To the design office,

We make accessories for machine tools, and our customers want to machine five sides of a part in one setting on their three-axis machining centres. Please design a tilting rotary table with a 320 mm round face. The face turns endlessly, and tilts 120° towards the operator and 30° away. We plan 150 a year, at a factory cost of no more than 22,000 euros with motors.

It carries 200 kg level, or 100 kg tilted with the weight up to 100 mm off the tilt axis. Blanks are up to 370 mm across. Locked, it must take 16 kN square on the middle of the face, and hold 750 N m about the rotary axis and 1,500 N m about the tilt axis. For cutting on the move, the drives must bring 550 N m to the rotary axis and 790 N m to the tilt axis. Top speeds are 25 and 16.6 rpm. Indexing should be within 20 arcsec rotary and 60 arcsec tilt. If power or air fails, the face must not drop.

The machine's table is 1,150 x 500 mm, with 18 mm T-slots at 125 mm pitch. The unit may overhang it, but must stay within 1,550 mm of length and 600 mm front to back at every tilt angle. With the face level, its top may be no more than 410 mm above the machine's table. The unit may weigh 800 kg. Existing fixtures need 12H7 T-slots to DIN 650 and a 50H7 centre bore.

The machine offers two 200 V three-phase servo amplifiers of 14 A each, with M23 plugs, 24 V DC, and air at 6 bar. It has no hydraulic supply. Everything works under flood coolant and chips, so we ask for IP65.

Two limits in our works: the lathes take 300 mm across, and the gear hobber feeds only along the gear's axis.

Regards,
Product management, machine accessories

**Design reasoning**

## What the loads ask for

The hardest cases are 16 kN on the locked face, 1,500 N m of holding torque about the tilt axis, and 790 N m there while cutting. A 100 kg workpiece, 100 mm off the axis, adds 100 × 9.81 × 0.1 = 98 N m. I put the top of the face on the tilt axis, so the workpiece above partly balances the cradle below.

## Choosing the layout

| Question | Rejected | Chosen |
|---|---|---|
| Cradle support | One end: 16 kN × 0.322 m = 5.2 kN m. On a 178 mm roller circle this gives about 74 kN equivalent, a factor of only 1.7 below the bearing's 128 kN static rating | Both ends: counted as a simple beam, the drive bearing takes 16 × 436/758 = 9.2 kN |
| Drive | Direct motors: at 25 kPa of air-gap shear and a 200 mm rotor, 790 N m needs 500 mm of rotor | Servo, spur stage and worm |
| Holding | Worm teeth alone: 1,500/0.12 = 12.5 kN of cutting shock on the mesh | Separate friction clamps |
| Rotary motor | Under the cradle: 130 mm more depth swings at 344 mm radius and lifts the face to about 430 mm | Across the cradle, beside the spindle |
| Tilt motor | In line with the worm: 155 + 58 + 280 mm of worm end, motor shaft and motor in front of the axis and 279 mm of swing behind it, about 770 mm front to back | Folded back beside the drive housing by spur gears |

The cradle's pan swings at √(271² + 65²) = 279 mm. With the axis at 365 mm, it clears the sloping base floor by 12 mm. The floor falls to the front, so coolant runs off.

## One spindle stack, used twice

The cost limit favours repeated parts. Both axes share the spindle, worm wheel, clamp drum, main bearing, seals and motor gear. The tail support uses the same drum again.

Each main spindle runs in a crossed roller bearing, 150 × 210 × 25 mm. The tail shaft runs in an NU 1930 cylindrical roller bearing, which lets it slide endways. If the cradle is 10 K warmer than the base, it grows 758 × 11×10⁻⁶ × 10 = 0.08 mm between the bearings.

## Torque through the worms

A single-start worm of module 3 drives 80 teeth. That isn't enough alone: at 0.4 efficiency, the 14 N m rotary motor gives 14 × 80 × 0.4 = 448 N m. Spur stages raise the ratios.

| | Rotary | Tilt |
|---|---|---|
| Ratio | 80 × 30/24 = 100 | 80 × 36/24 = 120 |
| Motor at stall | 14 N m | 18 N m |
| At cutting feed, 0.4 efficiency | 560 N m | 864 N m |
| Needed | 550 N m | 790 N m |
| Top speed | 2,500/100 = 25 rpm | 2,000/120 = 16.7 rpm |

At 790 N m, the tilt worm is pushed endways by 790/0.1203 = 6.6 kN. Its 33.5 kN thrust bearing lasts (33.5/6.6)^(10/3), or about 230 million turns.

The worm's flanks have leads 1% above and below the mean. Moving it endways 1 mm takes up 0.02 mm of play. A 5 mm shim in two halves sets this, and comes out with the worm in place. The worm's cold play is 0.02 mm, which makes 0.02/120.3 rad or 34 arcsec at the wheel. The two spur meshes, with 0.08 mm each, add 14 arcsec rotary and 11.5 tilt, and the control compensates for the sum.

## Clamping with air alone

Two 11:1 boosters turn 6 bar of air into 66 bar of oil. The oil squeezes a 1.3 mm drum wall onto a 200 mm band of the spindle. Closing the 0.025 mm radial gap uses about 0.7 MPa. With friction of 0.1, the ceiling is 5.9 × π × 200 × 32 × 0.1 × 0.1 = 1,190 N m. The stiff ends of the wall take a share, so I estimate 900 N m, and 760 N m at the loosest fit. One drum serves the rotary axis. Two serve the tilt axis, one at each end of the cradle.

The drums release without air, and I don't rely on the worm to lock itself. The tilt motor therefore has an 18 N m brake, worth 18 × 120 = 2,160 N m at the axis before friction, which helps it. The rotary motor has a brake too, or an off-centre workpiece could swing the tilted face round with up to 98 N m when power fails. Its 8 N m are worth 8 × 100 = 800 N m at the axis. The brake sits under the encoder's cover and makes the motor 175 + 40 + 35 = 250 mm long, which just fits the 255 mm between adapter and side cover.

## Materials and processes at 150 a year

| Pieces | Material | Process and what it asks |
|---|---|---|
| Base, housings, gear case, cradle, pan | Cast iron | Sand casting; cored rooms, draft, machined seats |
| Spindles, tail shaft, drums, centre sleeve | 42CrMo4 | Turned and ground; the spindles' clamp bands are induction hardened |
| Faceplate | C45 | Flame cut, milled and ground, as 320 mm exceeds the lathe |
| Worms and spur gears | 16MnCr5 | Turned; gears hobbed, worm flanks cut on the lathe and lapped; case hardened |
| Worm wheels | Phosphor bronze | Turned; teeth ball milled, because the hobber can't sink a throat |
| Seal flanges, worm sleeves, idler studs | C45 | Turned |
| Motor adapters, cable plates, tail spacers | S235 | Milled |
| Thin covers and guards | DC01 | Laser cut, bent where needed |
| Front gear covers | S235 | Laser-cut outline, drilled holes |
| Gaskets | NBR | Laser cut from 1 mm sheet |

Castings suit the cost aim because a pattern forms the oil rooms, cable ways and ribs that a welded frame would need many plates for. Motors, bearings, seals, boosters, valves, switches and connectors are bought.

## Leads that survive the tilt

The rotary motor's two cables, its home-switch lead and the clamp hose leave through the 80 mm bore of the tail shaft. They loop inside the tail cover, then follow a duct in the base. The cables rise into the drive housing, and the hose ends at its booster in the base. A swivel on the tilt axis keeps the hose from twisting, and the cables are types made for torsion. M23 sockets sit in drained wells on top. The length limit leaves room for straight plugs on the tilt motor, under a 124 mm guard extension.

## Building it and reaching it later

1. Build each spindle with its bearing, drum and wheel. Screw in the worm and set the shim, then add the motor and the other gears, and close the gear rooms.
2. Join the cradle to the drive housing and lower both onto the base.
3. Fit the tail support on spacers ground to height, then bolt and pin it.
4. Fit the swivel, boosters, leads and faceplate.
5. Fill, bleed and test, then fit the tail cover, the motor guard and the covers of base and wiring room.

The hatch opens on the rotary motor's plugs, and the rear cover on the valves and terminals. Four M16 threads in the base take lifting eyes. Pulled sideways, a DIN 580 eye of this size may carry 350 kg, so two that take the whole unit hold 700 kg against 727 kg: the threads must become M20.

## Check against the brief

| Target | Verdict |
|---|---|
| 320 mm face, endless rotation, tilt 120°/30° | Met: no lead or stop limits the rotary axis, and the tilt stops lie 9.5° past both ends |
| 200 kg level, 100 kg tilted; 16 kN locked | Bearing strength met: with 4.3 kN of weight added and the drive end held stiff, its bearing sees 15.6 + 2 × 2,960/178 = 49 kN equivalent, against 128 kN static; cradle deflection to be tested |
| 370 mm blank | Met: about 415 mm clears the motor hump |
| Holding 750 and 1,500 N m | To be tested; estimated 760 and 1,520 at the loosest fit, with the motors carrying the weight; if short, the clamp bands must be wider |
| Cutting 550 and 790 N m | Missed when tilted: 560 and 864 calculated, still to be tested, but 462 and 609 left at worst after the weight |
| 25 and 16.6 rpm | Met by ratio and motor speed |
| 20 and 60 arcsec | To be tested, with 48 and 46 arcsec of play to compensate; if that fails, the axes need their own encoders |
| No drop on power or air failure | Met by calculation. Rotary: at most 98 N m of unbalance, against the brake's 800 N m without power and the motor's 560 N m if only the air fails. Tilt: at most √(235² + 98²) = 255 N m of unbalance, against the brake's 2,160 N m without power and the motor's 864 N m if only the air fails |
| Machine table and T-slots | Met: base 999 × 435 mm; both bolt rows meet slots at 125 mm pitch |
| 1,550 × 600 mm | Met: 1,376 × 523 mm, swing included |
| Face height 410 mm | Met: 365 mm |
| 800 kg | Met: 727 kg |
| 12H7 slots, 50H7 bore | Met in nominal size; the H7 fits must still go into the tolerances of faceplate and centre sleeve, and then be measured |
| 200 V, 14 A, M23, 24 V, 6 bar | Met with the present motors; the larger ones would need about 16 and 17 A |
| IP65 | Not met yet: seven openings under the base lead into its rooms and need sealed plugs; then to be tested |
| 22,000 euros | Not costed, which must be done before release; shared stacks, castings, worm drives and air boosters serve it |

The rotary drive has only 2% in hand, and depends on worm efficiency. Cradle and faceplate, an estimated 240 kg about 0.1 m below the tilt axis, take up to 240 × 9.81 × 0.1 = 235 N m of the tilt drive's or clamps' torque at 90°, which is then missing for cutting. With the workpiece it is up to 255 N m, and a workpiece 100 mm off centre takes up to 98 N m from the rotary axis once the face is tilted. The operating instructions therefore have the control keep both motors on while clamped. They carry this through the worms with at most 98/(100 × 0.4) = 2.5 and 255/(120 × 0.4) = 5.3 N m of motor torque, which leaves the drums' 760 and 1,520 N m for cutting. On the move only 560 − 98 = 462 N m and 864 − 255 = 609 N m are left; the full 550 and 790 N m take larger motors and about 14 × (550 + 98)/560 = 16 A and 14 × (790 + 255)/864 = 17 A, or more if the efficiency falls short of 0.4. Can the machine supply that, or are 462 and 609 N m enough? A rotary motor of the tilt motor's size, 240 + 40 = 280 mm long with its encoder, also needs a deeper cradle, which now has 255 mm for it. Accuracy rests on motor encoders, a lapped worm and ball-milled teeth, with no encoder on either axis itself. The bronze teeth work at an estimated 275 MPa of contact stress at rated tilt torque, and with the larger tilt motor at up to 275 × √((790 + 255)/790) = 316 MPa, so wear needs a test at the torque that is chosen. The drum walls flex at every clamping; R2 fillets ease their ends, but the bending stress there and the fatigue life must be worked out before the drums are released. Bleeding the rotary clamp means tilting the cradle to 90° forward. On a machine with 100 mm slot pitch the rear bolt row would miss.

Open points, not yet in the model that follows:

- The size of both motors and the depth of the cradle hold up release until the buyer answers.
- The plugs under the base, the M20 lifting threads and the H7 tolerances are to be added.

design.py (build123d, millimetres) builds the pieces and their assembly, and ends with product, the parts list, where each made piece names the folder of its shop programs. Its other words: bodies: what moves as one, the first standing still; joins: how the copies of a body hold; joints: a tree, each at 0 in the pose drawn; couples: gears, screws, belts and cables; cables: drawn only; order: each copy with the way it comes from, and how far; show: about six seconds of the product at work; stands: false if it is held, hung or bolted down; mounted: what a wall, door or bench holds; part_of: the larger machine; carries: the load of its use; yearly: how many are made in a year; spec: the ratings, loads, sizes and flows of such a product; drives: what moves each axis; tools: tool points with their payload; tolerances: datums, sizes and fits that matter, by piece. Part 1 of 5:

FILE: design.py
"""Tilting rotary table with a 320 mm faceplate: two worm-driven axes with hydraulic clamps, for a machining centre."""

import math
from functools import cache
from typing import NamedTuple

from build123d import *


X, Y, Z = Vector(1, 0, 0), Vector(0, 1, 0), Vector(0, 0, 1)


def polar(radius, angle, about=(0, 0)):
    return about[0] + radius * math.cos(math.radians(angle)), about[1] + radius * math.sin(math.radians(angle))


def circle(diameter, count, first=0, about=(0, 0)):
    return [polar(diameter / 2, first + 360 * k / count, about) for k in range(count)]


def grid(firsts, seconds):
    return [(a, b) for a in firsts for b in seconds]


def inset(span, by):
    return span[0] + by, span[1] - by


def about(middle, half):
    return middle - half, middle + half


def oblong(first, second, radius=0):
    return [(first[0], second[0], radius), (first[1], second[0], radius), (first[1], second[1], radius), (first[0], second[1], radius)]


# ---------------------------------------------------------------- the axes
# x runs along the tilt axis from the rotary axis, y to the rear from the tilt axis, z up from the underside.
AXIS_Z = 365
TILT_RANGE = (-120, 30)  # minus turns the faceplate to the front
TILT_POSE = -35
DRAFT = math.tan(math.radians(1))
CORE_R = 4  # corners of the cored pockets
SHEET = 2.5  # thin covers and guards
BEND_R = 3
GASKET, GASKET_FITTED = 1, 0.8  # under the covers
CORD, CORD_GROOVE_W, CORD_GROOVE_DEPTH = 2.5, 3.4, 2  # all O-rings
PITCH = {3: 0.5, 4: 0.7, 5: 0.8, 6: 1, 8: 1.25, 10: 1.5, 12: 1.75, 16: 2}
CLEARANCE = {3: 3.4, 4: 4.5, 5: 5.5, 6: 6.6, 8: 9, 10: 11, 12: 13.5, 16: 17.5}
PIN_M6, HOLE_P7 = 0.012, -0.015  # over and under size, where a hardened pin is pressed in
COUNTERBORE = {4: 8, 5: 10, 6: 11, 8: 14, 10: 18, 12: 20, 16: 26}

# ---------------------------------------------------------------- base
BASE_X, BASE_Y, BASE_H = (-484, 515), (-175, 260), 167
WELL_X = (-369, 258)  # between the pedestals
WELL_R = 8
FLOOR_FRONT_Z, FLOOR_REAR_Z, FLOOR_KNEE_Y = 54, 94, 200  # the floor sheds coolant to the front
BOLT_CLUSTERS = [(-297, -28), (-68, 28), (187, 28)]  # x of each pair of holes, and the step to the third
BOLT_ROWS = [(-135, 43), (115, 62)]  # y of each row, and the height of the seats
BOLT_PAIR = 20
LIFTING_X, DRAIN_X, LIFTING_Z, EYE_DEPTH = (-248, 252), -68, 34, 29  # for M16 eye bolts to DIN 580, whose shank is 27 long
EYE_BOSS_W, EYE_BOSS_Y, EYE_BOSS_Z = 40, 216, 50  # round the rear pair of lifting threads
KEYWAYS_AT, KEYWAY_W, KEYWAY_L, KEYWAY_DEPTH = grid((-190, 110), (-155,)), 18, 56, 6  # for 18 mm locating keys
CLAMP_SLOTS_Y, CLAMP_SLOT_Z, CLAMP_SLOT_DEPTH = [(-118, -25), (45, 118)], (25, 50), 16
BASE_WALL = 20
TAIL_ROOM_X, TAIL_ROOM_Y, TAIL_ROOM_TOP, TAIL_ROOM_KNEE_Z = (-472, -385), (-130, 130), 150, 120
TAIL_WINDOW_Y = (-72, 72)
DUCT_Y, DUCT_Z = (196, 244), (BASE_WALL, 78)  # cables and hoses from pedestal to pedestal
DUCT_PRINTS_X = [(-190, -150), (40, 80)]
DUCT_MOUTH_Y, DUCT_MOUTH_Z = (187, 233), (32, 68)
DUCT_COVER_Y, DUCT_COVER_Z = (165, 255), (14, 86)
END_PLUGS = grid((-80, 60), (55, 138))
BOOSTER_ROOM_X, BOOSTER_ROOM_Y, BOOSTER_ROOM_TOP = (283, 487), (-153, 244), 140
BOOSTER_MOUTH_X, BOOSTER_MOUTH_Z = (303, 483), (BASE_WALL, 138)  # in front for the boosters' screws, behind for their hoses
SILL_Y, SILL_Z = (BOOSTER_ROOM_Y[0] - 10, BOOSTER_ROOM_Y[0]), 46  # carries the boosters
PEDESTAL_COVER_X, PEDESTAL_COVER_Z = (276, 504), (14, 153)
RISER_X, RISER_Y = (296, 436), (178, 240)  # cable way from the pedestal up into the drive housing
FLOOR_POCKETS_X = [(-368, -338), (-284, -194), (-172, -81), (-27, 62), (84, 174), (228, 265)]  # a wide rib under each cluster of bolts
FLOOR_POCKET_Y, FLOOR_SKIN = (-130, 180), 30
HOUSING_BOLTS, HOUSING_BOLT_Z = grid((300, 432), (-95, 122)), 142
HOUSING_DOWELS, DOWEL_SLIP = [(285, 10), (440, 10)], 0.05  # tight in one piece, reamed over size in the other

# ---------------------------------------------------------------- tail support
TAIL_X, TAIL_R, TAIL_PAD_Z, TAIL_PAD_W = (BASE_X[0], WELL_X[0]), 140, AXIS_Z + 145, 100
TAIL_MID = sum(TAIL_X) / 2
SPACER_T, TAIL_FOOT_W, TAIL_FOOT_T = 27, 350, 26
TAIL_FOOT_Z = BASE_H + SPACER_T
TAIL_ROWS = (-158, 158)
TAIL_BOLTS, TAIL_DOWELS, TAIL_DOWEL = grid(about(TAIL_MID, 41), TAIL_ROWS), grid(about(TAIL_MID, 15), TAIL_ROWS), (10, 70)
TAIL_EYE, TAIL_PAD_HOLES = (-433, 0), grid((-398,), (-14, 14))
TAIL_RECESS_D = 214
TAIL_POCKET_X, TAIL_POCKET_HALF, TAIL_POCKET_TOP, TAIL_RING_R = (-444, -418), 122, 305, 124  # cored from below
TAIL_CABLE_X, TAIL_CABLE_Y, TAIL_CABLE_D = -465.5, (-54, -22, 22, 54), 27  # wide enough for the sockets and banjos of made-up leads
GROMMET_Z, GROMMET_L, GROMMET_TIGHT = (254, 247, 247, 254), 10, 0.6  # at the top of each hole, under the tail cover
TAIL_COVER_D, TAIL_COVER_WALL, TAIL_COVER_L = 236, 4, 78
TAIL_FLANGE_D, TAIL_FLANGE_T = 270, 8
TAIL_COVER_SCREWS = circle(254, 6, 90)
TAIL_BORE, TAIL_SCREWS = 80, circle(116, 8, 22.5)
TAIL_BEARING_W, GREASE_Z = 28, AXIS_Z - 10  # NU 1930: the shaft floats in its rollers; greased from the rear
RETAINER_D, RETAINER_T = 166, 10
ARM_W, ARM_T, ARM_SCREWS = 26, 8, grid((69,), (-6, 6))  # holds the rotary clamp's swivel on the tilt axis
DATA_PLATE_W, DATA_PLATE_H, DATA_PLATE_Z, PLATE_T = 82, 60, (341, 278), 1

# ---------------------------------------------------------------- spindle stack, the same on both axes
# z is measured from the outer face of the clamp drum, out of the housing; nothing of it is in view.
NOSE_Z, NOSE_D, NOSE_RECESS = 8, 180, 5
BAND_D, BAND_Z = 200, (-13.5, -55)  # what the clamp grips
HARD_Z = (BAND_Z[1] + 2, -4)  # induction hardened: the band, and the track of the seal's lip
BAND_PLAY, SEAT_PLAY = 0.05, 0.01  # SEAT_PLAY: of the ground seats that centre drum, wheel, cradle, faceplate and centre sleeve
SHOULDER_D = 170
BEARING_BORE, BEARING_OD, BEARING_W, BEARING_Z = 150, 210, 25, -57  # crossed rollers
SPINDLE_STEP_Z, SPINDLE_TAIL_D, SPINDLE_END_Z, SPINDLE_BORE = -100, 110, -188, 100
DRUM_FLANGE_D, DRUM_FLANGE_T, DRUM_D = 262, 12, 220
DRUM_WALL, DRUM_OIL_Z, DRUM_RINGS_Z = 1.3, (-18.5, -50.5), (-15.2, -53.7)  # oiled, each drum holds about 900 N m at 66 bar
DRUM_ROOT_R, DRUM_FILLET = BAND_D / 2 + DRUM_WALL, 2  # the wall flexes at both ends each time that it clamps
DRUM_SCREWS, DRUM_SEAT = circle(240, 8, 22.5), 5.5
RIM_D, RIM_H, RIM_GAP, NOSE_SEAL_Z = 218, 6, 1, 2.5  # the drum's rim runs in a groove of faceplate or cheek, and keeps spray and chips off the seal
OIL_PORT_Z = sum(DRUM_OIL_Z) / 2
PINCH = 0.02  # left under a flange so that it bears on the bearing's ring; ground to suit each bearing as measured
BORE_SEAL_L, BORE_SEAL_Z = 12, NOSE_Z - 2  # keeps coolant out of the cradle
NOSE_SEAL, TAIL_SEAL, MOTOR_SEAL = (NOSE_D, 210, 15), (SPINDLE_TAIL_D, 130, 12), (24, 40, 7)  # DIN 3760
LEDGE_D, LEDGE_Z = 190, -92  # under the bearing
CHAMBER_D, CHAMBER_CAST_D = 252, 260  # room for the wheel
FLANGE_D, FLANGE_Z, FLANGE_T, FLANGE_SPIGOT = 278, -154, 10, 10
FLANGE_RECESS_D, FLANGE_SCREWS = 286, circle(265, 8, 22.5)
WHEEL_SCREWS, WHEEL_DOWELS = circle(130, 8), circle(130, 2, 22.5)
TABLE_PCD, TABLE_CLOCK = 120, 10  # the spindle is turned by TABLE_CLOCK under the faceplate
CHEEK_SCREWS = [polar(70, a) for a in (110, 70, 45, 25, 0, -20, -45, -65, -110)]  # (up, y)
NOSE_DOWEL = (75, 215)  # radius and angle
STOP_R, STOP_D, STOP_L, STOP_SLOT_W, STOP_SLOT_DEPTH, OVERTRAVEL = 120, 12, 24, 14, 10, 9  # hard stop; the brake has 8 degrees between limit switch and stop
STOP_PIN_D, STOP_HOLE_D = STOP_D + PIN_M6, STOP_D + HOLE_P7
DOG_RING_D, DOG_RING_T, DOG_R, DOG_W, DOG_FILLET = 134, 18, 74.5, 22, 5
SWITCH_PAST = 10  # the dog's edge reaches a limit switch 1.5 degrees past the range, and covers it as far as the stop
SWITCH_ANGLES = (180, 180 + TILT_RANGE[1] + SWITCH_PAST, 180 + TILT_RANGE[0] - SWITCH_PAST)  # home and both limits
SWITCH_D, SWITCH_L, SWITCH_R, SWITCH_H, SWITCH_NUT = 12, 42, DOG_R + 1, 17, (17, 4)
BRACKET_R, BRACKET_W, BRACKET_H, BRACKET_FOOT, BRACKET_SCREWS, BRACKET_SLOT = 88, 44, 30, 32, grid((109,), (-12, 12)), 6  # the slots set where a switch trips
TICK_D, TICK_DEPTH, TICK_STEP, TICK_MAJOR, TICK_L = 2, 0.3, 5, 30, (9, 6)  # the scales that the two pointers are read on

# ---------------------------------------------------------------- worm and spur stages
WORM_MODULE, WORM_PITCH_D, WHEEL_TEETH, WHEEL_W = 3, 42, 80, 26
LEAD_ANGLE = math.degrees(math.asin(WORM_MODULE / WORM_PITCH_D))
WORM_LEAD = round(math.pi * WORM_MODULE / math.cos(math.radians(LEAD_ANGLE)), 3)
LEAD_SPLIT = 0.01  # dual lead: one flank's is longer by this share, the other's shorter
WHEEL_PITCH_D = WHEEL_TEETH * WORM_MODULE / math.cos(math.radians(LEAD_ANGLE))
WORM_CENTRES = (WHEEL_PITCH_D + WORM_PITCH_D) / 2
WORM_AT = (-WORM_CENTRES, -107)  # x and z in the stack
WHEEL_OD, WHEEL_ROOT_R, THROAT_R, GAP_R = 249, 1.2, WORM_PITCH_D / 2 - WORM_MODULE, WORM_PITCH_D / 2 + 1.25 * WORM_MODULE  # the throat wraps the worm
WORM_PLAY = 0.02  # between the flanks as set cold with the shim; the bronze wheel grows into it as it warms
WORM_L, WORM_SHAFT_D, WORM_JOURNAL, WORM_COLLAR_D, WORM_GEAR_BORE = 66, 32, 25, 40, 20
PRESSURE_ANGLE, BACKLASH = 20, 0.08  # of a spur mesh
WORM_BORE, WORM_FLANGE_D, WORM_FLANGE_T, WORM_FLANGE_PCD, SHIM_T = 50, 80, 12, 65, 5
WORM_CORE_D = WORM_BORE - 6
SLEEVE_L, SLEEVE_WEB, END_CAP_L = 46, (-12, -36), 36
NEEDLE_BEARING_BORE = 25  # shaft diameter, inside the needles
NEEDLE_BEARING_OD = 32  # outside diameter, once pressed in
NEEDLE_BEARING_L = 20  # width
NEEDLE_BEARING_NEEDLE = 2.5  # needle diameter
NEEDLE_BEARING_N = 26  # needles
NEEDLE_BEARING_WALL = 1.0  # cup wall
NEEDLE_OD, NEEDLE_W = NEEDLE_BEARING_OD, NEEDLE_BEARING_L
THRUST_OD, THRUST_W, THRUST_WASHER_T, THRUST_ROLLERS = 42, 11, 3, 16  # 81105: at the rated tilt torque it lasts 230 million turns, 28,000 hours of cutting feed
NEEDLE_SEAT_D = NEEDLE_OD - 0.024  # N6
NUT_D, NUT_W, NUT_COLLAR = 38, 10.5, (33, 3.5)  # GUK 25, with its nylon ring in the collar
GEAR_MODULE, GEAR_W, GEAR_GAP, MOTOR_TEETH = 2, 18, 10, 24  # GEAR_GAP: from the pocket's floor
IDLER_BORE, IDLER_OD, IDLER_BEARING_W, IDLER_LIP = 20, 47, 14, 2  # 6204
IDLER_SEAT_D = IDLER_OD - 0.02  # N7, as the outer ring turns
STUD_D, STUD_L, STUD_COLLAR_D = 16, 6, 27
STUD_FLANGE_D, STUD_FLANGE_T, STUD_SCREWS = 52, 8, circle(38, 3)
MOTOR_HUB_D, MOTOR_HUB_L = 42, 14
WORM_KEY, MOTOR_KEY = (6, 6, 16, 3.5, 2.8), (8, 7, 25, 4, 3.3)  # DIN 6885: wide, high, long, deep in shaft and hub
MOTOR_SIDE, MOTOR_CORNER_D, MOTOR_PILOT, MOTOR_SCREWS = 130, 165, 110, circle(145, 4, 45)
MOTOR_SHAFT_D, MOTOR_SHAFT_L, MOTOR_FLANGE_T, ENCODER_D, ENCODER_L = 24, 58, 14, 96, 40
ADAPTER_SIDE, ADAPTER_T, ADAPTER_BOSS_D, ADAPTER_BOSS_H, ADAPTER_SCREWS = 132, 18, 122, 4, circle(96, 4, 45)
MOTOR_WALL, MOTOR_HOLE_D, MOTOR_PAD_D, SPOT = 16, 76, 126, 2  # SPOT: depth of a spot face in the cast skin
ADAPTER_SPIGOT_D, ADAPTER_SPIGOT_H = MOTOR_HOLE_D - 0.03, 5  # fixes the motor gear's centre


class Drive(NamedTuple):
    """One axis's gearing in its stack. floor, front, rear: how far the gear pocket's floor and the worm's two seats lie from the axis."""

    floor: float
    front: float
    rear: float
    worm_teeth: int
    idler_teeth: int
    idler_angle: float
    motor_angle: float
    motor_length: float
    socket_angle: float
    wheel_angle: float
    worm_room: tuple
    brake_length: float = 0  # of a brake under the encoder's cover; the tilt motor's is within its motor_length

    @property
    def idler(self):
        return polar(GEAR_MODULE * (self.worm_teeth + self.idler_teeth) / 2, self.idler_angle, WORM_AT)

    @property
    def motor(self):
        return polar(GEAR_MODULE * (self.idler_teeth + MOTOR_TEETH) / 2, self.motor_angle, self.idler)


ROTARY = Drive(128, 117, 128, 30, 40, 158, 171, 175, 0, TABLE_CLOCK, (-55, 55), 35)  # 80 x 30 / 24 = 100
TILT = Drive(158, 140, 150, 36, 88, -66, -66, 240, 180, TILT_POSE, (-85, 105))  # 80 x 36 / 24 = 120

# ---------------------------------------------------------------- cradle, measured from where the axes cross
DECK_Z, CRADLE_BOTTOM = -38, -208
CRADLE_HALF, CRADLE_NECK_HALF, CRADLE_NECK_X = 160, 136, (52, 100)
CHEEK_R, TAIL_CHEEK_X, DRIVE_CHEEK_X = 134, (-362, -332), (213, 250)
CRADLE_END_X, RAMP_X, RAMP_BLEND, RAMP_LIP = 222, 175, 12, 6
HUMP_Z, HUMP_HALF, HUMP_SHOULDER_Z = 66, 120, 16
HUMP_X, HUMP_KNEE_Z, HUMP_FOOT_X = -222, 35, -195
CRADLE_HEEL = [(TAIL_CHEEK_X[0], -160), (-330, CRADLE_BOTTOM)]
CRADLE_TOE = [(194, CRADLE_BOTTOM), (195, -185), (CRADLE_END_X, -125)]
HATCH_X, HATCH_Y, HATCH_RECESS = (-314, -229), (-66, 100), 2 + GASKET_FITTED
HATCH_SCREWS, HATCH_OPENING = grid(inset(HATCH_X, 9), inset(HATCH_Y, 9)), oblong(inset(HATCH_X, 12), inset(HATCH_Y, 16), 14)
SIDE_COVER = [(-358, -23, 8), (-358, -159, 12), (-327, -206, 8), (-46, -206, 8), (-46, -44, 18), (-195, -44, 6), (-203, -23, 8)]
SIDE_COVER_SCREWS = [(-349, -31), (-283, -30), (-216, -30), (-176, -51), (-117, -51), (-57, -57), (-53, -128), (-55, -197), (-159, -199), (-240, -199), (-320, -199), (-350, -155), (-351, -95)]
SIDE_POCKET = [(-341, -39, 26), (-341, -178, 30), (-310, -190, 12), (-94, -190, 20), (-94, -100, 8), (-62, -100, 10), (-62, -61, 10), (-196, -59, 8), (-208, -39, 12)]
MOTOR_ROOM = [(-339, 54, 6), (-339, -179, 26), (-199, -179, 26), (-199, -60, 20), (-234, 33, 20), (-234, 54, 6)]
MOTOR_ROOM_REAR = [(146, -200), (146, 13), (112, 54)]
TOE_POCKET = [(60, -180), (180, -180), (207, -118), (207, -56), (60, -56)]  # cored from below
TOE_POCKET_X, TOE_POCKET_HALF, TOE_RING_R = (85, 180), 112, (152, 140)  # radius of what stays round the bores: at the mouth, higher up
DECK_POCKET, DECK_POCKET_Z, DECK_RING_R = oblong((-205, -92), (-108, 112)), (-98, -60), 128  # off the motor's room
PAN_WAY = (-216, 68)  # cable hole down into the pan
CLAMP_PORT_X = -78  # the bleed port is in the middle of the rear face, at the oil ring's crown when the cradle is tilted to -90
BUSH_X, BUSH_T, BUSH_TIGHT = -353, 6, 1  # two of them hold the cables where they leave the cradle
CAP_AT, CAP_D, CAP_T, CAP_SPIGOT, CAP_GLASS_UP = (5, -140), 75, 6, 10, 8
CAP_SCREWS = circle(62, 4)
CRADLE_DRAIN = (61, -178)
DECK_PLUGS = grid((-168, 153), (-124, 124))  # the first is the oil filler; the others, and the two by the tail cheek, are blind
FILLER_WAY_Z, OIL_LINK = -75, (-104, -174)  # into the gear pocket, and from there to the wheel
TAIL_PLUG_X = -348
LOCK_HOLES = [(196, -123), (196, -147)]  # for the shipping lock
ZERO_MARK_W, ZERO_MARK_L, ZERO_MARK_SCREW_Z = 13, 30, -60
BOTTOM_T = 5
BOTTOM_SCREWS = grid((-285, -195, -110, -35, 35), (-147, 147)) + grid((160,), (-120, 120))
PAN_X, PAN_HALF, PAN_KNEE_Z, PAN_Z, PAN_FLOOR_X, PAN_FLOOR_HALF = (-255, 92), 95, -243, -271, -232, 65
PAN_WALL, PAN_FLANGE, PAN_FLANGE_T = 6, 15, 7
PAN_SCREWS = grid((-235, -130, -30, 72), (-PAN_HALF - 8, PAN_HALF + 8))
CHEEK_RELIEF, CHEEK_CABLE_WAY = (SPINDLE_BORE, 1), (TAIL_BORE, 19)  # in the middle of the two ground recesses: across, deep
CHEEK_BORE_D, CHEEK_BORE_X = 21.5, 230  # drilled in a jig, so the screws bear on spherical washers

# ---------------------------------------------------------------- faceplate
TABLE_D, TABLE_T = 320, 35
SLOT_W, SLOT_UNDERCUT_W, SLOT_THROAT, SLOT_DEPTH, SLOT_R = 12, 20, 12, 20, 72  # T-slot 12H7 to DIN 650
RINGS_D, RING_DEPTH = (150, 200, 250), 0.6
TABLE_SCREWS, TABLE_SEAT, SCREW_CAP_T, SCREW_CAP_RIB = circle(TABLE_PCD, 8, 22.5), 14, 3.5, 0.3
CENTRE_BORE, CENTRE_D, CENTRE_DEPTH = 50, 77, 18  # 50H7
CENTRE_SCREWS, CENTRE_JACKS = circle(64, 4, 60), circle(64, 4, 15)

# ---------------------------------------------------------------- drive housing, gear case and guard
HOUSING_X, HOUSING_Y, HOUSING_TOP = (WELL_X[1], 465), (-TILT.front, 255), 525
CASE_TOP, BEVEL_Y = 472, -92
HOUSING_SECTION = [(HOUSING_Y[0], BASE_H), (HOUSING_Y[1], BASE_H), (HOUSING_Y[1], HOUSING_TOP), (BEVEL_Y, HOUSING_TOP), (HOUSING_Y[0], CASE_TOP)]
SUMP_X, SUMP_Z = (324, 388), (190, 236)
CORNERS = [oblong((36, 132), (36, 140)), [(-36, 36), (-36, 140), (-84, 140), (-112, 110), (-112, 36)], oblong((-112, 132), (-154, -50))]  # cored, in y and z from the axis
CORNER_RINGS = [((288, SUMP_X[1]), 129), ((SUMP_X[1], 444), 152)]  # x, and the radius of what stays round the bores
WIRING_X, WIRING_Z = (274, 449), (181, 509)  # room behind the rear cover
GUARD_WAY_Y, GUARD_WAY_Z = (176, 238), (290, 400)
NOTCH_HALF = 45
HOUSING_DRAIN = (-56, 207)
CABLE_PLATE_X, CABLE_PLATE_Y, CABLE_PLATE_SIDE, CABLE_PLATE_T = (319, 407), 180, 84, 14 - GASKET_FITTED
CABLE_PLATE_SCREWS, SOCKET_X = grid((-32, 32), (-32, 32)), (-17, 17)
SOCKET_WELL_D, SOCKET_WELL, SOCKET_DRAIN_W = 30, 10, 6  # room for the coupling nut of an M23 plug, drained to the rear
HOUSING_EYES, HOUSING_EYE_BOSS_Z, EYE_THROUGH, HOUSING_PLUGS = [(405, 113), (424, -55)], 484, 37, [(315, 95), (328, 108), (330, -43), (271, 243)]
INLET_X, INLET_Y = (340, 382), 238  # air and signals
FILLER_X, FILLER_Y, FILLER_D = (340, 404), (-56, 56), 36
HOOD_LIP_X, HOOD_SCREWS = 451, grid((458,), range(-78, 245, 53))
POINTER_W, POINTER_T, POINTER_DROP, POINTER_TIP, POINTER_TAB = 9, 1.5, 23, 14, 16
FRONT_Y, FRONT_COVER_T, GUARD_END_X = -229, 8, 689.5
CASE_X, CASE_Y, CASE_BOTTOM = (WELL_X[1], GUARD_END_X - SHEET), (FRONT_Y + FRONT_COVER_T + GASKET_FITTED, HOUSING_Y[0]), BASE_H + 1
SEAM, SEAM_GAP = [(CASE_X[0], 356), (404, 356), (445, 396), (GUARD_END_X, 396)], 1
COLUMNS = (266, 310, 384, 459, 533, 607, 680)
SEAM_COLUMNS = (266, 310, 353, 397)
UPPER_SCREWS = grid(COLUMNS, (464,)) + [(266, 413), (419.5, 381)] + grid(SEAM_COLUMNS, (363,)) + grid(COLUMNS[3:], (403,))
LOWER_SCREWS = grid(SEAM_COLUMNS, (349,)) + [(429.5, 371)] + grid(COLUMNS[3:], (389,)) + grid((266,), (292, 234)) + grid((680,), (317, 245)) + grid((266, 331, 442, 554, 618, 680), (175,))
CASE_GEAR_POCKET = [(276, 182, 12), (671, 182, 12), (671, 382, 12), (451, 382, 12), (410, 342, 12), (276, 342, 12)]
CASE_UPPER_POCKET = [(276, 370, 12), (398, 370, 12), (439, 410, 12), (650, 410, 12), (650, 456, 12), (276, 456, 12)]
GEAR_ROOM, GEAR_ROOM_Y = 4, -165  # milled clear round the tilt gears' tips
CASE_SCREWS = [(294, 200), (294, 300), (294, 438), (390, 438), (442, 200), (430, 262)]
CASE_DOWELS = [(294, 250), (442, 231)]
CASE_GLASS, CASE_PLUG = (-183, 265), (-184, 324)
CASE_LINK, CASE_LINK_D, LINK_RING_D = (308, 269), 20, 27  # joins oil and air of worm and gears at the height of the glass
CASE_FILLER, CASE_DRAIN, CASE_TOP_HOLES = (671, -185), (-185, 192), grid((310, 370), (-155,)) + grid((320, 370), (-212,))
CASE_LOCK_HOLES = [(-170, 235), (-193, 227), (-170, 212), (-193, 204)]
SERIAL_AT, SERIAL_W, SERIAL_H = (407, 433), 62, 38
SPARE_HOLES = grid((313, 370), (417, 448))
BADGE = [(351, 271, 7), (568, 271, 7), (595, 326, 7), (378, 326, 7)]
GUARD_X = (HOUSING_X[1] + 0.3, CASE_X[1])
GABLE_T, END_WALL_FRONT, END_WALL_TOP = 5, -160, 455
WALL_CASE_SCREWS = grid((-152,), (190, 304, 430))
WALL_GABLE_SCREWS = grid((-88, 18, 124, 230), (181,)) + grid((-60, 75, 210), (444,)) + grid((243,), (260, 380))
END_COVER_Y, END_COVER_Z = (-120, 228), (207, 430)
END_COVER_SCREWS = grid((-50, 75, 200), inset(END_COVER_Z, 10)) + grid((-110,), (260, 395))
EXTENSION_Y, EXTENSION_Z, EXTENSION_L = (36, 222), (274, 389), 124  # room for the tilt motor's plugs
REAR_COVER_X, REAR_COVER_Z = (259, 464), (168, 524)
REAR_COVER_SCREWS = grid((266, 457), (174, 288, 402, 498)) + grid((361,), (174, 517))
BOOSTER_X, BOOSTER_Y, BOOSTER_L, BOOSTER_SIDE = (348, 438), SILL_Y[1], 215, 72
BOOSTER_END_SCREWS = grid((-22, 22), (14,))  # just behind the front pedestal cover
VALVES, VALVE_SCREWS = [(350, 300), (350, 385)], [(-17.5, 9), (17.5, 9)]
STRIP_AT, STRIP_SCREWS = (362, 474), [(-58, 0), (58, 0)]
EARTH_SCREWS = grid((340, 428), (494,))  # one for each power socket

# ---------------------------------------------------------------- bought parts
CAP_HEAD = {3: (5.5, 2.5), 4: (7, 3), 5: (8.5, 4), 6: (10, 5), 8: (13, 6), 10: (16, 8), 16: (24, 14)}  # ISO 4762: head, key
BUTTON_HEAD = {3: (5.7, 1.65, 2), 4: (7.6, 2.2, 2.5), 5: (9.5, 2.75, 3), 6: (10.5, 3.3, 4)}  # ISO 7380: head, height, key
SUNK_HEAD_D, WASHER = 9, (17, 30, 3)  # ISO 10642 M4, ISO 7089 M16
CONE_WASHER = (10.5, 21, 1)  # DIN 6319 C: bore, outside, rim
LOW_HEAD_SCREW = (8, 20, 5, 5)  # DIN 7984: thread, length, head's height, key
ROLLER_CIRCLE, ROLLER_D, IDLER_RING_D = 178.2, 9.5, 28.6
TAIL_RACE_D, TAIL_RIB_D, TAIL_ROLLER_L = 165, 188, 16
SCREW_PLUG = (20, 14, 25, 4, 10)  # DIN 908: thread, its length, collar, its height, key
NIPPLE_THREAD_L, NIPPLE_FLATS = 5.5, 11  # DIN 71412 A
SWIVEL_THREAD, SWIVEL_THREAD_L, SWIVEL_HEX, SWIVEL_PIN, SWIVEL_D, SWIVEL_L = 16, 12, (22, 6), (12, 30), 26, 46
PLUG_L, GLASS_THREAD_L = 8, 10
CAP_GLASS, CASE_GLASS_SIZE = (16, 22, 6), (24, 32, 7)  # thread, head, height
MOTOR_PILOT_L, MOTOR_SOCKET_X, MOTOR_SOCKET_D, MOTOR_SOCKET_L, MOTOR_KEY_Z = 3.5, 15, 23, 10, 10
PLUG_D, PLUG_STRAIGHT_L, PLUG_ELBOW, PLUG_ARM = 27, 58, 46, 30  # M23
SOCKET_THREAD, SOCKET_L, SOCKET_COLLAR, SOCKET_NUT, INLET_THREAD, INLET_L = 20, 20, (26, 2), (24, 4), 16, 18
BOOSTER_AIR, BOOSTER_OIL, BOOSTER_SWITCH = (0, 56), [(-18, 22), (18, 22)], (15, 84)  # on its rear end
RESERVOIR_D, RESERVOIR_Z, RESERVOIR_NIPPLE = 28, 84, (8, 10)  # takes up the oil that warmth drives out of the clamps; filled from the front
VALVE_BODY, VALVE_COIL, VALVE_PORTS, VALVE_LEAD = (44, 27, 18), (34, 60), (0, -8, 8), (68, 27.5)  # ports: outlet, supply, exhaust
G_EIGHTH, G_EIGHTH_PITCH, FITTING_THREAD_L = 9.728, 0.907, 7
FITTING_L, BANJO_H, BANJO_ARM, ELBOW_H, ELBOW_ARM = 28, 8, 26, 13, 20
STRIP_SIZE, STRIP_POLES, STRIP_PITCH, STRIP_FOOT = (125, 22, 17), 12, 8.8, 6
POWER_D, FEEDBACK_D, HOSE_D, AIR_D, SIGNAL_D, EARTH_D, CABLE_BEND = 10, 8, 8, 6, 5, 3.6, 3.5  # bend radius in diameters
LANES = HOME_LANE, POWER_LANE, FEEDBACK_LANE, HOSE_LANE = (SIGNAL_D, -19, 23), (POWER_D, 23, 16), (FEEDBACK_D, 28, 2), (HOSE_D, 0, 0)  # size, y and z in the tail shaft
BONDED_SEAL_ID, BONDED_SEAL_WEB, BONDED_SEAL_OD, BONDED_SEAL_T, BONDED_SEAL_LIP = 10.7, 12.6, 16, 1.5, 0.22
LUG_HOLE, LUG_RING, LUG_T, LUG_NECK, LUG_BARREL, LUG_BARREL_L, LUG_SLEEVE, LUG_SLEEVE_L = 5.3, 9.5, 0.8, 7.3, 4, 4.8, 4.9, 10.5
TOOTHED_WASHER = (5.3, 10, 0.6)  # DIN 6797 A
FASTENERS = {
    "Arm screw": ("ISO4762", 5, 16), "Wheel screw": ("ISO4762", 10, 35), "Flange screw": ("ISO7380", 6, 20), "Bracket screw": ("ISO4762", 5, 10),
    "Lifting plug": ("ISO4026", 16, 16), "Dog ring set screw": ("ISO4026", 8, 10), "Sleeve screw": ("ISO4762", 6, 25), "End cap screw": ("ISO4762", 6, 16),
    "Adapter screw": ("ISO4762", 8, 25), "Motor screw": ("ISO4762", 8, 25), "Gear set screw": ("ISO4026", 6, 6), "Faceplate screw": ("ISO4762", 10, 35),
    "Centre screw": ("ISO4762", 4, 16), "Cheek screw": ("ISO4762", 10, 35), "Tail shaft screw": ("ISO4762", 10, 120), "Tail bolt": ("ISO4762", 16, 80),
    "Housing bolt": ("ISO4762", 16, 50), "Case screw": ("ISO4762", 10, 30), "Booster screw": ("ISO4762", 8, 25), "Tail cover screw": ("ISO4762", 6, 16),
    "Cable plate screw": ("ISO4762", 6, 16), "Valve screw": ("ISO4762", 3, 25), "Strip screw": ("ISO4762", 4, 12), "Inspection screw": ("ISO10642", 4, 12),
    "Front cover screw": ("ISO7380", 5, 16), "Side cover screw": ("ISO7380", 5, 10), "Hatch screw": ("ISO7380", 5, 10), "Bottom screw": ("ISO7380", 5, 12),
    "Pan screw": ("ISO7380", 5, 12), "Pedestal screw": ("ISO7380", 5, 10), "Duct screw": ("ISO7380", 5, 10), "Rear cover screw": ("ISO7380", 5, 10),
    "Filler screw": ("ISO7380", 5, 10), "Hood screw": ("ISO7380", 5, 10), "End wall screw": ("ISO7380", 5, 8), "End cover screw": ("ISO7380", 5, 10),
    "Plate screw": ("ISO7380", 3, 6), "Pointer screw": ("ISO7380", 4, 8), "Blanking screw": ("ISO4026", 6, 10), "Stud screw": ("ISO4762", 5, 10), "Earth screw": ("ISO4762", 5, 8),
    "Nose dowel": ("ISO2338", 10, 18), "Wheel dowel": ("ISO2338", 8, 30), "Housing dowel": ("ISO2338", 12, 30), "Case dowel": ("ISO2338", 10, 20),
}
O_RINGS = {"Drum O-ring": 216, "Flange O-ring": 248, "Cap O-ring": 46, "Adapter O-ring": 110, "Case O-ring": 93, "Link O-ring": 24}  # bores

# Where the stacks lie: in the cradle, in the drive housing, in the tail housing.
ROTARY_STACK = Pos(0, 0, DECK_Z)
TILT_STACK = Plane((DRIVE_CHEEK_X[1] + NOSE_Z - NOSE_RECESS, 0, AXIS_Z), x_dir=Z, z_dir=-X).location
TAIL_STACK = Plane((TAIL_CHEEK_X[0] - NOSE_Z + NOSE_RECESS, 0, AXIS_Z), x_dir=Z, z_dir=X).location
CRADLE = Pos(0, 0, AXIS_Z) * Rot(-TILT_POSE, 0, 0)


# ================================================================ features
class Holes(NamedTuple):
    """Like holes. kind: drill, jig (drilled in a jig), flat (flat bottom), tap, ream, bore or sink (90 degrees); out points out of the metal."""

    name: str
    kind: str
    points: list
    out: Vector
    d: float
    depth: float
    pitch: float = 0

    @property
    def lead(self):
        return self.pitch or PITCH[self.d]

    @property
    def point(self):
        return math.tan(math.radians(31 if self.kind == "jig" else 20))

    @property
    def pilot(self):
        """Diameter and depth of what is drilled first."""
        if self.kind == "tap":
            return round(self.d - self.lead, 1), self.depth + 3 * self.lead
        return {"ream": (round(20 * self.d - 3) / 20, self.depth + 1.5), "bore": (self.d - 0.5, self.depth)}.get(self.kind, (self.d, self.depth))

    def section(self):
        r, (core, deep) = self.d / 2, self.pilot
        point = [(core / 2, -deep), (0, -deep - core / 2 * self.point)]
        mouth = [(r + 0.5, 0), (r, -0.5)]
        return [(0, 0)] + {
            "drill": [(r, 0), *point],
            "jig": [(r, 0), *point],
            "flat": [(r, 0), (r, -deep), (0, -deep)],
            "tap": [(r, 0), (r, -self.depth), (core / 2, -self.depth), *point],
            "ream": [*mouth, (r, -deep), *point],
            "bore": [*mouth, (r, -deep), (0, -deep)],
            "sink": [(r, 0), (0, -r)],
        }[self.kind]

    def moved(self, place):
        origin = place.position
        return self._replace(points=[spot(place, p) for p in self.points], out=spot(place, self.out) - origin)

    def seats(self, lift=0):
        return [Plane(Vector(p) + self.out * lift, z_dir=self.out).location for p in self.points]


def spot(place, point):
    return (place * Pos(Vector(point))).position


def on_x(x, spots):
    return [(x, y, z) for y, z in spots]


def on_y(y, spots):
    return [(x, y, z) for x, z in spots]


def on_z(z, spots):
    return [(x, y, z) for x, y in spots]


def seats(points, out):
    return [Plane(p, z_dir=out).location for p in points]


def counterbored(name, points, out, size, seat, through):
    return [Holes(name, "flat", points, out, COUNTERBORE[size], seat), Holes(name, "drill", [Vector(p) - out * seat for p in points], out, CLEARANCE[size], through - seat + 1)]


def outline(points, plane=Plane.XY):
    """A polygon; a third number rounds that corner."""
    with BuildSketch() as flat:
        with BuildLine():
            Polyline(*[p[:2] for p in points], close=True)
        make_face()
        for x, y, *radius in points:
            if radius and radius[0]:
                fillet(flat.vertices().sort_by_distance((x, y, 0))[0], radius[0])
    return plane * flat.sketch


def chamfered(points):
    """A turned section; a third number chamfers that corner."""
    out = []
    for k, (r, z, *size) in enumerate(points):
        for other in (points[k - 1], points[(k + 1) % len(points)]) if size else ():
            share = size[0] / math.dist((r, z), other[:2])
            out.append((r + (other[0] - r) * share, z + (other[1] - z) * share))
        if not size:
            out.append((r, z))
    return out


def groove(radius, z, depth, width=CORD_GROOVE_W):
    """A groove in a section that runs down in z; a negative depth lies in a bore."""
    return [(radius, z + width / 2), (radius - depth, z + width / 2), (radius - depth, z - width / 2), (radius, z - width / 2)]


def turn(section, place=Location(), mode=Mode.ADD):
    revolve(place * outline(chamfered(section), Plane.XZ), Axis(place.position, spot(place, Z) - place.position), mode=mode)


def prism(points, axis, span, mode=Mode.ADD):
    """An outline in (y, z), (x, z) or (x, y), drawn out along X, Y or Z over the span."""
    plane = Plane.YZ.offset(span[0]) if axis is X else Plane.XZ.offset(-span[0]) if axis is Y else Plane.XY.offset(span[0])
    extrude(outline(points, plane), span[1] - span[0], dir=axis, mode=mode)


def cut_holes(sets):
    for holes in sets:
        tool = Solid.revolve(outline(holes.section(), Plane.XZ).face(), 360, Axis.Z)
        add([place * tool for place in holes.seats()], mode=Mode.SUBTRACT)


def plate(points, thickness, holes=(), windows=()):
    """A flat piece; holes are (spots, diameter)."""
    with BuildPart() as piece:
        with BuildSketch():
            add(outline(points))
            for window in windows:
                add(outline(window), mode=Mode.SUBTRACT)
            for spots, d in holes:
                with Locations(*spots):
                    Circle(d / 2, mode=Mode.SUBTRACT)
        extrude(amount=thickness)
    return piece.part


def round_plate(d, thickness, holes):
    with BuildPart() as piece:
        with BuildSketch():
            Circle(d / 2)
            for spots, size in holes:
                with Locations(*spots):
                    Circle(size / 2, mode=Mode.SUBTRACT)
        extrude(amount=thickness)
    return piece.part


def turned(section, holes=()):
    with BuildPart() as piece:
        turn(section)
        cut_holes(holes)
    return piece.part


def ring(bore, outside, low, high, edge=0):
    size = (edge,) if edge else ()
    return [(bore / 2, high, *size), (outside / 2, high, *size), (outside / 2, low, *size), (bore / 2, low, *size)]


def toothed(module, teeth):
    """An involute wheel's outline, with a tooth on +x."""
    pitch, pressure = module * teeth / 2, math.radians(PRESSURE_ANGLE)
    base = pitch * math.cos(pressure)

    def half(radius):
        roll = math.acos(min(base / radius, 1))
        return math.degrees((math.pi * module / 2 - BACKLASH / 2) / 2 / pitch + math.tan(pressure) - pressure - math.tan(roll) + roll)

    root, tip = pitch - 1.25 * module, pitch + module
    radii, edges = (max(root, base), pitch, tip), []
    for k in range(teeth):
        at = 360 * k / teeth
        rising, falling = [polar(r, at - half(r)) for r in radii], [polar(r, at + half(r)) for r in radii[::-1]]
        foot = [polar(root, at - half(root)), polar(root, at + half(root))]
        edges += [Edge.make_three_point_arc(*rising), Edge.make_three_point_arc(rising[2], polar(tip, at), falling[0]), Edge.make_three_point_arc(*falling)]
        edges += [Edge.make_line(foot[0], rising[0]), Edge.make_line(falling[2], foot[1])] if root < base else []
        edges.append(Edge.make_three_point_arc(foot[1], polar(root, at + 180 / teeth), polar(root, at + 360 / teeth - half(root))))
    return Face(Wire(edges))


def bent(points, thickness, radius=BEND_R):
    """The section of a bent strip, from the corners of one skin; the metal lies to the left of it."""
    ways = [(Vector(b) - Vector(a)).normalized() for a, b in zip(points, points[1:])]
    near, far = [], []
    for k, point in enumerate(points):
        before, after = ways[max(k - 1, 0)], ways[min(k, len(ways) - 1)]
        inner = Vector(point) + Z.cross(before + after) * (thickness / (1 + before.dot(after)))
        turning = before.cross(after).Z
        radii = (0, 0) if abs(turning) < 1e-6 else (radius + thickness, radius) if turning > 0 else (radius, radius + thickness)
        near.append((*point, radii[0]))
        far.append((inner.X, inner.Y, radii[1]))
    return near + far[::-1]


# ================================================================ what the housings share
MAIN_BORES = [(DRUM_FLANGE_D + 2, -DRUM_FLANGE_T - PINCH), (DRUM_D, BEARING_Z - 0.5), (BEARING_OD, BEARING_Z - BEARING_W), (LEDGE_D, LEDGE_Z - 1)]  # diameter, floor
TAIL_BORES = [*MAIN_BORES[:2], (BEARING_OD, BEARING_Z - TAIL_BEARING_W), (LEDGE_D + 6, LEDGE_Z - 1)]
SPIGOT_Z = FLANGE_Z + FLANGE_SPIGOT + 7
LABYRINTH_D, LABYRINTH_Z = inset((NOSE_SEAL[1], RIM_D), -2 * RIM_GAP), (NOSE_Z - NOSE_RECESS, RIM_H + RIM_GAP)
LABYRINTH = ring(*LABYRINTH_D, *LABYRINTH_Z)


def stepped(bores, top, stock=0):
    """The section of the seats for drum and bearing, with their lead-ins; with stock, that of their core."""
    points = [(0, top)]
    for k, (d, floor) in enumerate(bores):
        r, floor = d / 2 - stock, floor + (stock if k < len(bores) - 1 else -stock)
        points += [(r + 1, top), (r, top - 1)] if k in (1, 2) and not stock else [(r, top)]
        points.append((r, top := floor))
    return points + [(0, top)]


def chamber(back, stock=0):
    """The wheel's room, the seal flange's seat, and its recess out to the housing's back."""
    seat, r = FLANGE_Z - stock, CHAMBER_D / 2 - stock
    mouth = [(r, seat)] if stock else [(r, seat + 1), (r + 1, seat)]
    return [(0, LEDGE_Z - stock), (CHAMBER_CAST_D / 2, LEDGE_Z - stock), (CHAMBER_CAST_D / 2, SPIGOT_Z), (r, SPIGOT_Z), *mouth, (FLANGE_RECESS_D / 2 - stock, seat), (FLANGE_RECESS_D / 2 - stock, back), (0, back)]


def across(at, y, spin=0):
    """A place whose z points to the front, along the worm."""
    return Plane((at[0], y, at[1]), x_dir=X, z_dir=-Y).location * Rot(0, 0, spin)


def across_tilt(x):
    return Plane((x, 0, AXIS_Z), x_dir=Y, z_dir=X)


def round_pockets(corners, radius, plane):
    """Pockets in the corners beside a bore: what is left of each outline outside the radius."""
    with BuildSketch() as pockets:
        for corner in corners:
            add(outline(corner))
        offset(amount=-CORE_R)
        Circle(radius + CORE_R, mode=Mode.SUBTRACT)
        offset(amount=CORE_R)
    return plane * pockets.sketch


def disc(d, low, high):
    return [(0, low), (d / 2, low), (d / 2, high), (0, high)]


def worm_holes(drive):
    """In a stack's housing: the screws of drum and seal flange, and the worm's two seats."""
    screws = circle(WORM_FLANGE_PCD, 4, 45, WORM_AT)
    return [
        Holes("clamp drum", "tap", on_z(MAIN_BORES[0][1], DRUM_SCREWS), Z, 8, 17),
        Holes("seal flange", "tap", on_z(FLANGE_Z, FLANGE_SCREWS), -Z, 6, 12),
        Holes("worm sleeve", "bore", on_y(-drive.front, [WORM_AT]), -Y, WORM_BORE, drive.front + drive.worm_room[0] + 3),
        Holes("worm sleeve screws", "tap", on_y(-drive.front, screws), -Y, 6, 21),
        Holes("worm end cap", "bore", on_y(drive.rear, [WORM_AT]), Y, WORM_BORE, drive.rear - drive.worm_room[1] + 3),
        Holes("worm end cap screws", "tap", on_y(drive.rear, screws), Y, 6, 14),
    ]


def adapter_spots(drive):
    return [(drive.motor[0] + a, drive.motor[1] + b) for a, b in ADAPTER_SCREWS]


def gear_holes(drive):
    """In a gear pocket's floor: the motor adapter's screws and the idler's stud."""
    skin = -drive.floor - SPOT
    return [
        Holes("adapter screw seats", "flat", on_y(skin, adapter_spots(drive)), -Y, 16, SPOT),
        Holes("adapter screws", "drill", on_y(-drive.floor, adapter_spots(drive)), -Y, CLEARANCE[8], MOTOR_WALL + 1),
        Holes("stud seat", "flat", on_y(skin, [drive.idler]), -Y, STUD_FLANGE_D + 2, SPOT),
        Holes("idler stud", "bore", on_y(-drive.floor, [drive.idler]), -Y, STUD_D, STUD_L + 1),
        Holes("stud screws", "tap", on_y(-drive.floor, [(drive.idler[0] + a, drive.idler[1] + b) for a, b in STUD_SCREWS]), -Y, 5, 9),
    ]


def cut_motor_seat(stack, drive):
    place = stack * across(drive.motor, -drive.floor)
    turn(disc(MOTOR_HOLE_D, -MOTOR_WALL - 1, SPOT), place, Mode.SUBTRACT)
    turn(disc(MOTOR_PAD_D, -MOTOR_WALL - SPOT, -MOTOR_WALL), place, Mode.SUBTRACT)


def port(name, point, out, reach, way_d=5):
    """A port M10 x 1, and the oil way behind it."""
    return [Holes(name, "tap", [point], out, 10, 10, 1), Holes(name, "drill", [point], out, way_d, reach)]


def ticks(radius, z, angles):
    """A scale on a rim, from its edge at z upward."""
    spots = [[polar(radius + TICK_D / 2 - TICK_DEPTH, a) for a in angles if (a % TICK_MAJOR == 0) == major] for major in (True, False)]
    return [Holes("scale", "flat", on_z(z, marks), -Z, TICK_D, length) for marks, length in zip(spots, TICK_L)]


# ================================================================ base
def floor_z(y):
    return FLOOR_FRONT_Z + (FLOOR_REAR_Z - FLOOR_FRONT_Z) * (y - BASE_Y[0]) / (FLOOR_KNEE_Y - BASE_Y[0])


def bolt_spots(y):
    return [p for x, step in BOLT_CLUSTERS for p in ((x, y - BOLT_PAIR), (x, y + BOLT_PAIR), (x + step, y))]


PEDESTAL_COVER_SCREWS = grid(inset(PEDESTAL_COVER_X, 11), (26, 83.5, 141))
DUCT_COVER_SCREWS = grid(inset(DUCT_COVER_Y, 9), inset(DUCT_COVER_Z, 9))
BOOSTER_SCREWS = on_y(SILL_Y[0], [(x + a, BASE_WALL + b) for x in BOOSTER_X for a, b in BOOSTER_END_SCREWS])
TAIL_PORT_X, BASE_SIDES = spot(TAIL_STACK, (0, 0, OIL_PORT_Z)).X, list(zip(BASE_Y, (-Y, Y)))
KEYWAYS = [oblong(about(x, KEYWAY_L / 2), about(y, KEYWAY_W / 2), 6.5) for x, y in KEYWAYS_AT]
BASE_HOLES = [
    *[h for y, seat in BOLT_ROWS for top in [round(floor_z(y)) + 5] for h in counterbored("hold-down bolts", on_z(top, bolt_spots(y)), Z, 16, top - seat, top)],
    Holes("tail housing", "tap", on_z(BASE_H, TAIL_BOLTS), Z, 16, 28),
    Holes("tail housing's pins", "ream", on_z(BASE_H, TAIL_DOWELS), Z, TAIL_DOWEL[0] + HOLE_P7, 19),
    Holes("way to the tail's banjo", "drill", [(TAIL_PORT_X, 0, 0)], -Z, 24, BASE_WALL + 1),
    Holes("housing dowels", "ream", on_z(BASE_H, HOUSING_DOWELS), Z, 12, 16),
    Holes("housing bolts", "drill", on_z(BASE_H, HOUSING_BOLTS), Z, CLEARANCE[16], BASE_H - BOOSTER_ROOM_TOP + 1),
    Holes("way to the housing bolts", "flat", on_z(0, HOUSING_BOLTS), -Z, 28, HOUSING_BOLT_Z),
    Holes("boosters", "drill", BOOSTER_SCREWS, -Y, CLEARANCE[8], SILL_Y[1] - SILL_Y[0] + 1),
    Holes("locating keys", "tap", on_z(KEYWAY_DEPTH, KEYWAYS_AT), -Z, 6, 10),
    *[Holes("lifting eyes", "tap", on_y(y, grid(LIFTING_X, (LIFTING_Z,))), out, 16, EYE_DEPTH) for y, out in BASE_SIDES],
    Holes("drain", "drill", on_y(BASE_Y[0], [(DRAIN_X, LIFTING_Z)]), -Y, 14, 18),
    *[Holes("pedestal cover", "tap", on_y(y, PEDESTAL_COVER_SCREWS), out, 5, 10) for y, out in BASE_SIDES],
    Holes("duct cover", "tap", on_x(BASE_X[0], DUCT_COVER_SCREWS), -X, 5, 10),
    Holes("spare bracket", "tap", on_x(BASE_X[0], END_PLUGS), -X, 6, 14),
]

def base_well():
    """What the mould leaves open between the pedestals, and the slope behind the tail support."""
    front, rear, top = BASE_Y[0] - 12, BASE_Y[1] + 12, BASE_H + 10
    slope = (BASE_H - FLOOR_REAR_Z - 2) / (BASE_Y[1] - TAIL_FOOT_W / 2)
    walls = [(x + side * (BASE_H - z) * DRAFT * 1.1, z) for x, side, z in ((WELL_X[0], 1, top), (WELL_X[0], 1, 0), (WELL_X[1], -1, 0), (WELL_X[1], -1, top))]
    with BuildPart() as well:
        prism(walls, Y, (front, rear))
        prism([(front, floor_z(front)), (FLOOR_KNEE_Y, FLOOR_REAR_Z), (rear, FLOOR_REAR_Z), (rear, top), (front, top)], X, BASE_X, Mode.INTERSECT)
        fillet([e for e in well.edges() if abs(e.tangent_at(0).Y) > 0.9 and e.center().Z < BASE_H], WELL_R)
        prism([(TAIL_FOOT_W / 2 - 10 / slope, top), (rear, FLOOR_REAR_Z + 2 - 12 * slope), (rear, top)], X, (BASE_X[0] - 12, WELL_X[0] + WELL_R + 4))
    return well.part


def base_rooms(past=0):
    """The core: both pedestals' rooms and the duct between them, with their openings run out by past."""
    with BuildPart() as rooms:
        prism(oblong(TAIL_ROOM_Y, (BASE_WALL, TAIL_ROOM_TOP), 10), X, TAIL_ROOM_X)
        prism(oblong((TAIL_ROOM_X[0] - 3, TAIL_ROOM_X[1]), TAIL_WINDOW_Y, 8), Z, (TAIL_ROOM_TOP - 1, BASE_H + past))
        prism([(0, BASE_WALL), (DUCT_Y[1], BASE_WALL, 8), (DUCT_Y[1], DUCT_Z[1], 8), (DUCT_Y[0], TAIL_ROOM_KNEE_Z, 8), (0, TAIL_ROOM_KNEE_Z)], X, TAIL_ROOM_X)
        prism(oblong(DUCT_Y, DUCT_Z, 8), X, (TAIL_ROOM_X[1] - 20, BOOSTER_ROOM_X[0] + 20))
        prism(oblong(DUCT_MOUTH_Y, DUCT_MOUTH_Z, 8), X, (BASE_X[0] - past, TAIL_ROOM_X[0] + 1))
        for span in DUCT_PRINTS_X:
            prism(oblong(span, inset(DUCT_Y, 9), 8), Z, (-past, BASE_WALL + 1))
        prism(oblong(BOOSTER_ROOM_X, (BASE_WALL, BOOSTER_ROOM_TOP), 8), Y, BOOSTER_ROOM_Y)
        prism(oblong(BOOSTER_MOUTH_X, BOOSTER_MOUTH_Z, 8), Y, inset(BASE_Y, -past))
        prism(oblong(BOOSTER_ROOM_X, (0, SILL_Z)), Y, SILL_Y, Mode.SUBTRACT)
        for x in LIFTING_X:
            prism(oblong(about(x, EYE_BOSS_W / 2), (0, EYE_BOSS_Z), 10), Y, (EYE_BOSS_Y, BASE_Y[1]), Mode.SUBTRACT)
        prism(oblong(RISER_X, RISER_Y, 10), Z, (BOOSTER_ROOM_TOP - 1, BASE_H + past))
    return rooms.part


def base_pockets(past=0):
    """The cores between the ribs under the floor, and of the slots for the table clamps."""
    front, rear = FLOOR_POCKET_Y
    with BuildPart() as pockets:
        for span in FLOOR_POCKETS_X:
            prism([(front, -past), (rear, -past), (rear, floor_z(rear) - FLOOR_SKIN, 8), (front, floor_z(front) - FLOOR_SKIN, 8)], X, span)
        for span in CLAMP_SLOTS_Y:
            prism(oblong(span, CLAMP_SLOT_Z, 12), X, (BASE_X[1] - CLAMP_SLOT_DEPTH, BASE_X[1] + past))
    return pockets.solids()


def make_base():
    with BuildPart() as base:
        prism(oblong(BASE_X, BASE_Y), Z, (0, BASE_H))
        add([base_well(), base_rooms(), *base_pockets()], mode=Mode.SUBTRACT)
        for keyway in KEYWAYS:
            prism(keyway, Z, (0, KEYWAY_DEPTH), Mode.SUBTRACT)
        cut_holes(BASE_HOLES)
    return base.part


PEDESTAL_COVER, DUCT_COVER = oblong(PEDESTAL_COVER_X, PEDESTAL_COVER_Z, 10), oblong(DUCT_COVER_Y, DUCT_COVER_Z, 6)


def make_pedestal_cover():
    return plate(PEDESTAL_COVER, SHEET, [(PEDESTAL_COVER_SCREWS, CLEARANCE[5])])


def make_pedestal_gasket():
    return plate(PEDESTAL_COVER, GASKET, [(PEDESTAL_COVER_SCREWS, CLEARANCE[5])], [oblong(BOOSTER_MOUTH_X, BOOSTER_MOUTH_Z, 8)])


def make_duct_cover():
    return plate(DUCT_COVER, SHEET, [(DUCT_COVER_SCREWS, CLEARANCE[5])])


def make_duct_gasket():
    return plate(DUCT_COVER, GASKET, [(DUCT_COVER_SCREWS, CLEARANCE[5])], [oblong(DUCT_MOUTH_Y, DUCT_MOUTH_Z, 8)])


# ================================================================ tail support
TAIL_FOOT_TOP = TAIL_FOOT_Z + TAIL_FOOT_T
GREASE_POINT = (spot(TAIL_STACK, (0, 0, BEARING_Z - TAIL_BEARING_W / 2)).X, TAIL_R, GREASE_Z)
TAIL_BACK_Z = TAIL_X[0] - TAIL_STACK.position.X
DATA_PLATE_SCREWS = grid(about(0, DATA_PLATE_W / 2 - 4), about(0, DATA_PLATE_H / 2 - 4))
DATA_PLATE_X = TAIL_MID + 4
TAIL_PLATE_SCREWS = [(DATA_PLATE_X + x, z + up) for z in DATA_PLATE_Z for x, up in DATA_PLATE_SCREWS]
TAIL_HOLES = [
    Holes("clamp drum", "tap", on_z(TAIL_BORES[0][1], DRUM_SCREWS), Z, 8, 17).moved(TAIL_STACK),
    Holes("cover", "tap", on_x(TAIL_X[0], [(y, AXIS_Z + z) for y, z in TAIL_COVER_SCREWS]), -X, 6, 10),
    Holes("foot bolts", "drill", on_z(TAIL_FOOT_Z, TAIL_BOLTS), -Z, CLEARANCE[16], TAIL_FOOT_T + 2),
    Holes("foot pins", "ream", on_z(TAIL_FOOT_Z, TAIL_DOWELS), -Z, TAIL_DOWEL[0], TAIL_FOOT_T + 1),
    Holes("cable ways", "flat", on_z(TAIL_FOOT_Z, grid((TAIL_CABLE_X,), TAIL_CABLE_Y)), -Z, TAIL_CABLE_D, 100),
    Holes("lifting eye", "tap", on_z(TAIL_PAD_Z, [TAIL_EYE]), Z, 16, EYE_DEPTH),
    Holes("spare bracket", "tap", on_z(TAIL_PAD_Z, TAIL_PAD_HOLES), Z, 4, 8),
    *port("grease way", GREASE_POINT, Y, TAIL_R - BEARING_OD / 2 + 2),
    *port("clamp port", (TAIL_PORT_X, 0, TAIL_FOOT_Z), -Z, AXIS_Z - TAIL_FOOT_Z - DRUM_D / 2 + 1),
    *port("bleed port", (TAIL_PORT_X, 0, TAIL_PAD_Z), Z, TAIL_PAD_Z - AXIS_Z - DRUM_D / 2 + 1),
    Holes("data plates", "tap", on_y(-TAIL_R, TAIL_PLATE_SCREWS), -Y, 3, 6),
]


def tail_outline(grown=0):
    """The housing as seen along the axis; grown moves its skin out, for the draft."""
    r, foot, pad = TAIL_R + grown, TAIL_FOOT_W / 2 + grown, TAIL_PAD_W / 2 + grown
    side = [(foot, TAIL_FOOT_Z - grown), (foot, TAIL_FOOT_TOP + grown), (r, TAIL_FOOT_TOP + grown, 2), (r, AXIS_Z)]
    with BuildSketch() as section:
        with Locations((0, AXIS_Z)):
            Circle(r)
        add(outline(side + [(-p[0], *p[1:]) for p in side[::-1]]))
        add(outline(oblong((-pad, pad), (AXIS_Z, TAIL_PAD_Z + grown))))
    return section.sketch


def tail_room(past=0, stock=0):
    with BuildPart() as room:
        turn(stepped(TAIL_BORES, past, stock), TAIL_STACK)
        turn([(0, LEDGE_Z), (TAIL_RECESS_D / 2, LEDGE_Z, 3), (TAIL_RECESS_D / 2, TAIL_BACK_Z - past), (0, TAIL_BACK_Z - past)], TAIL_STACK)
    return room.part
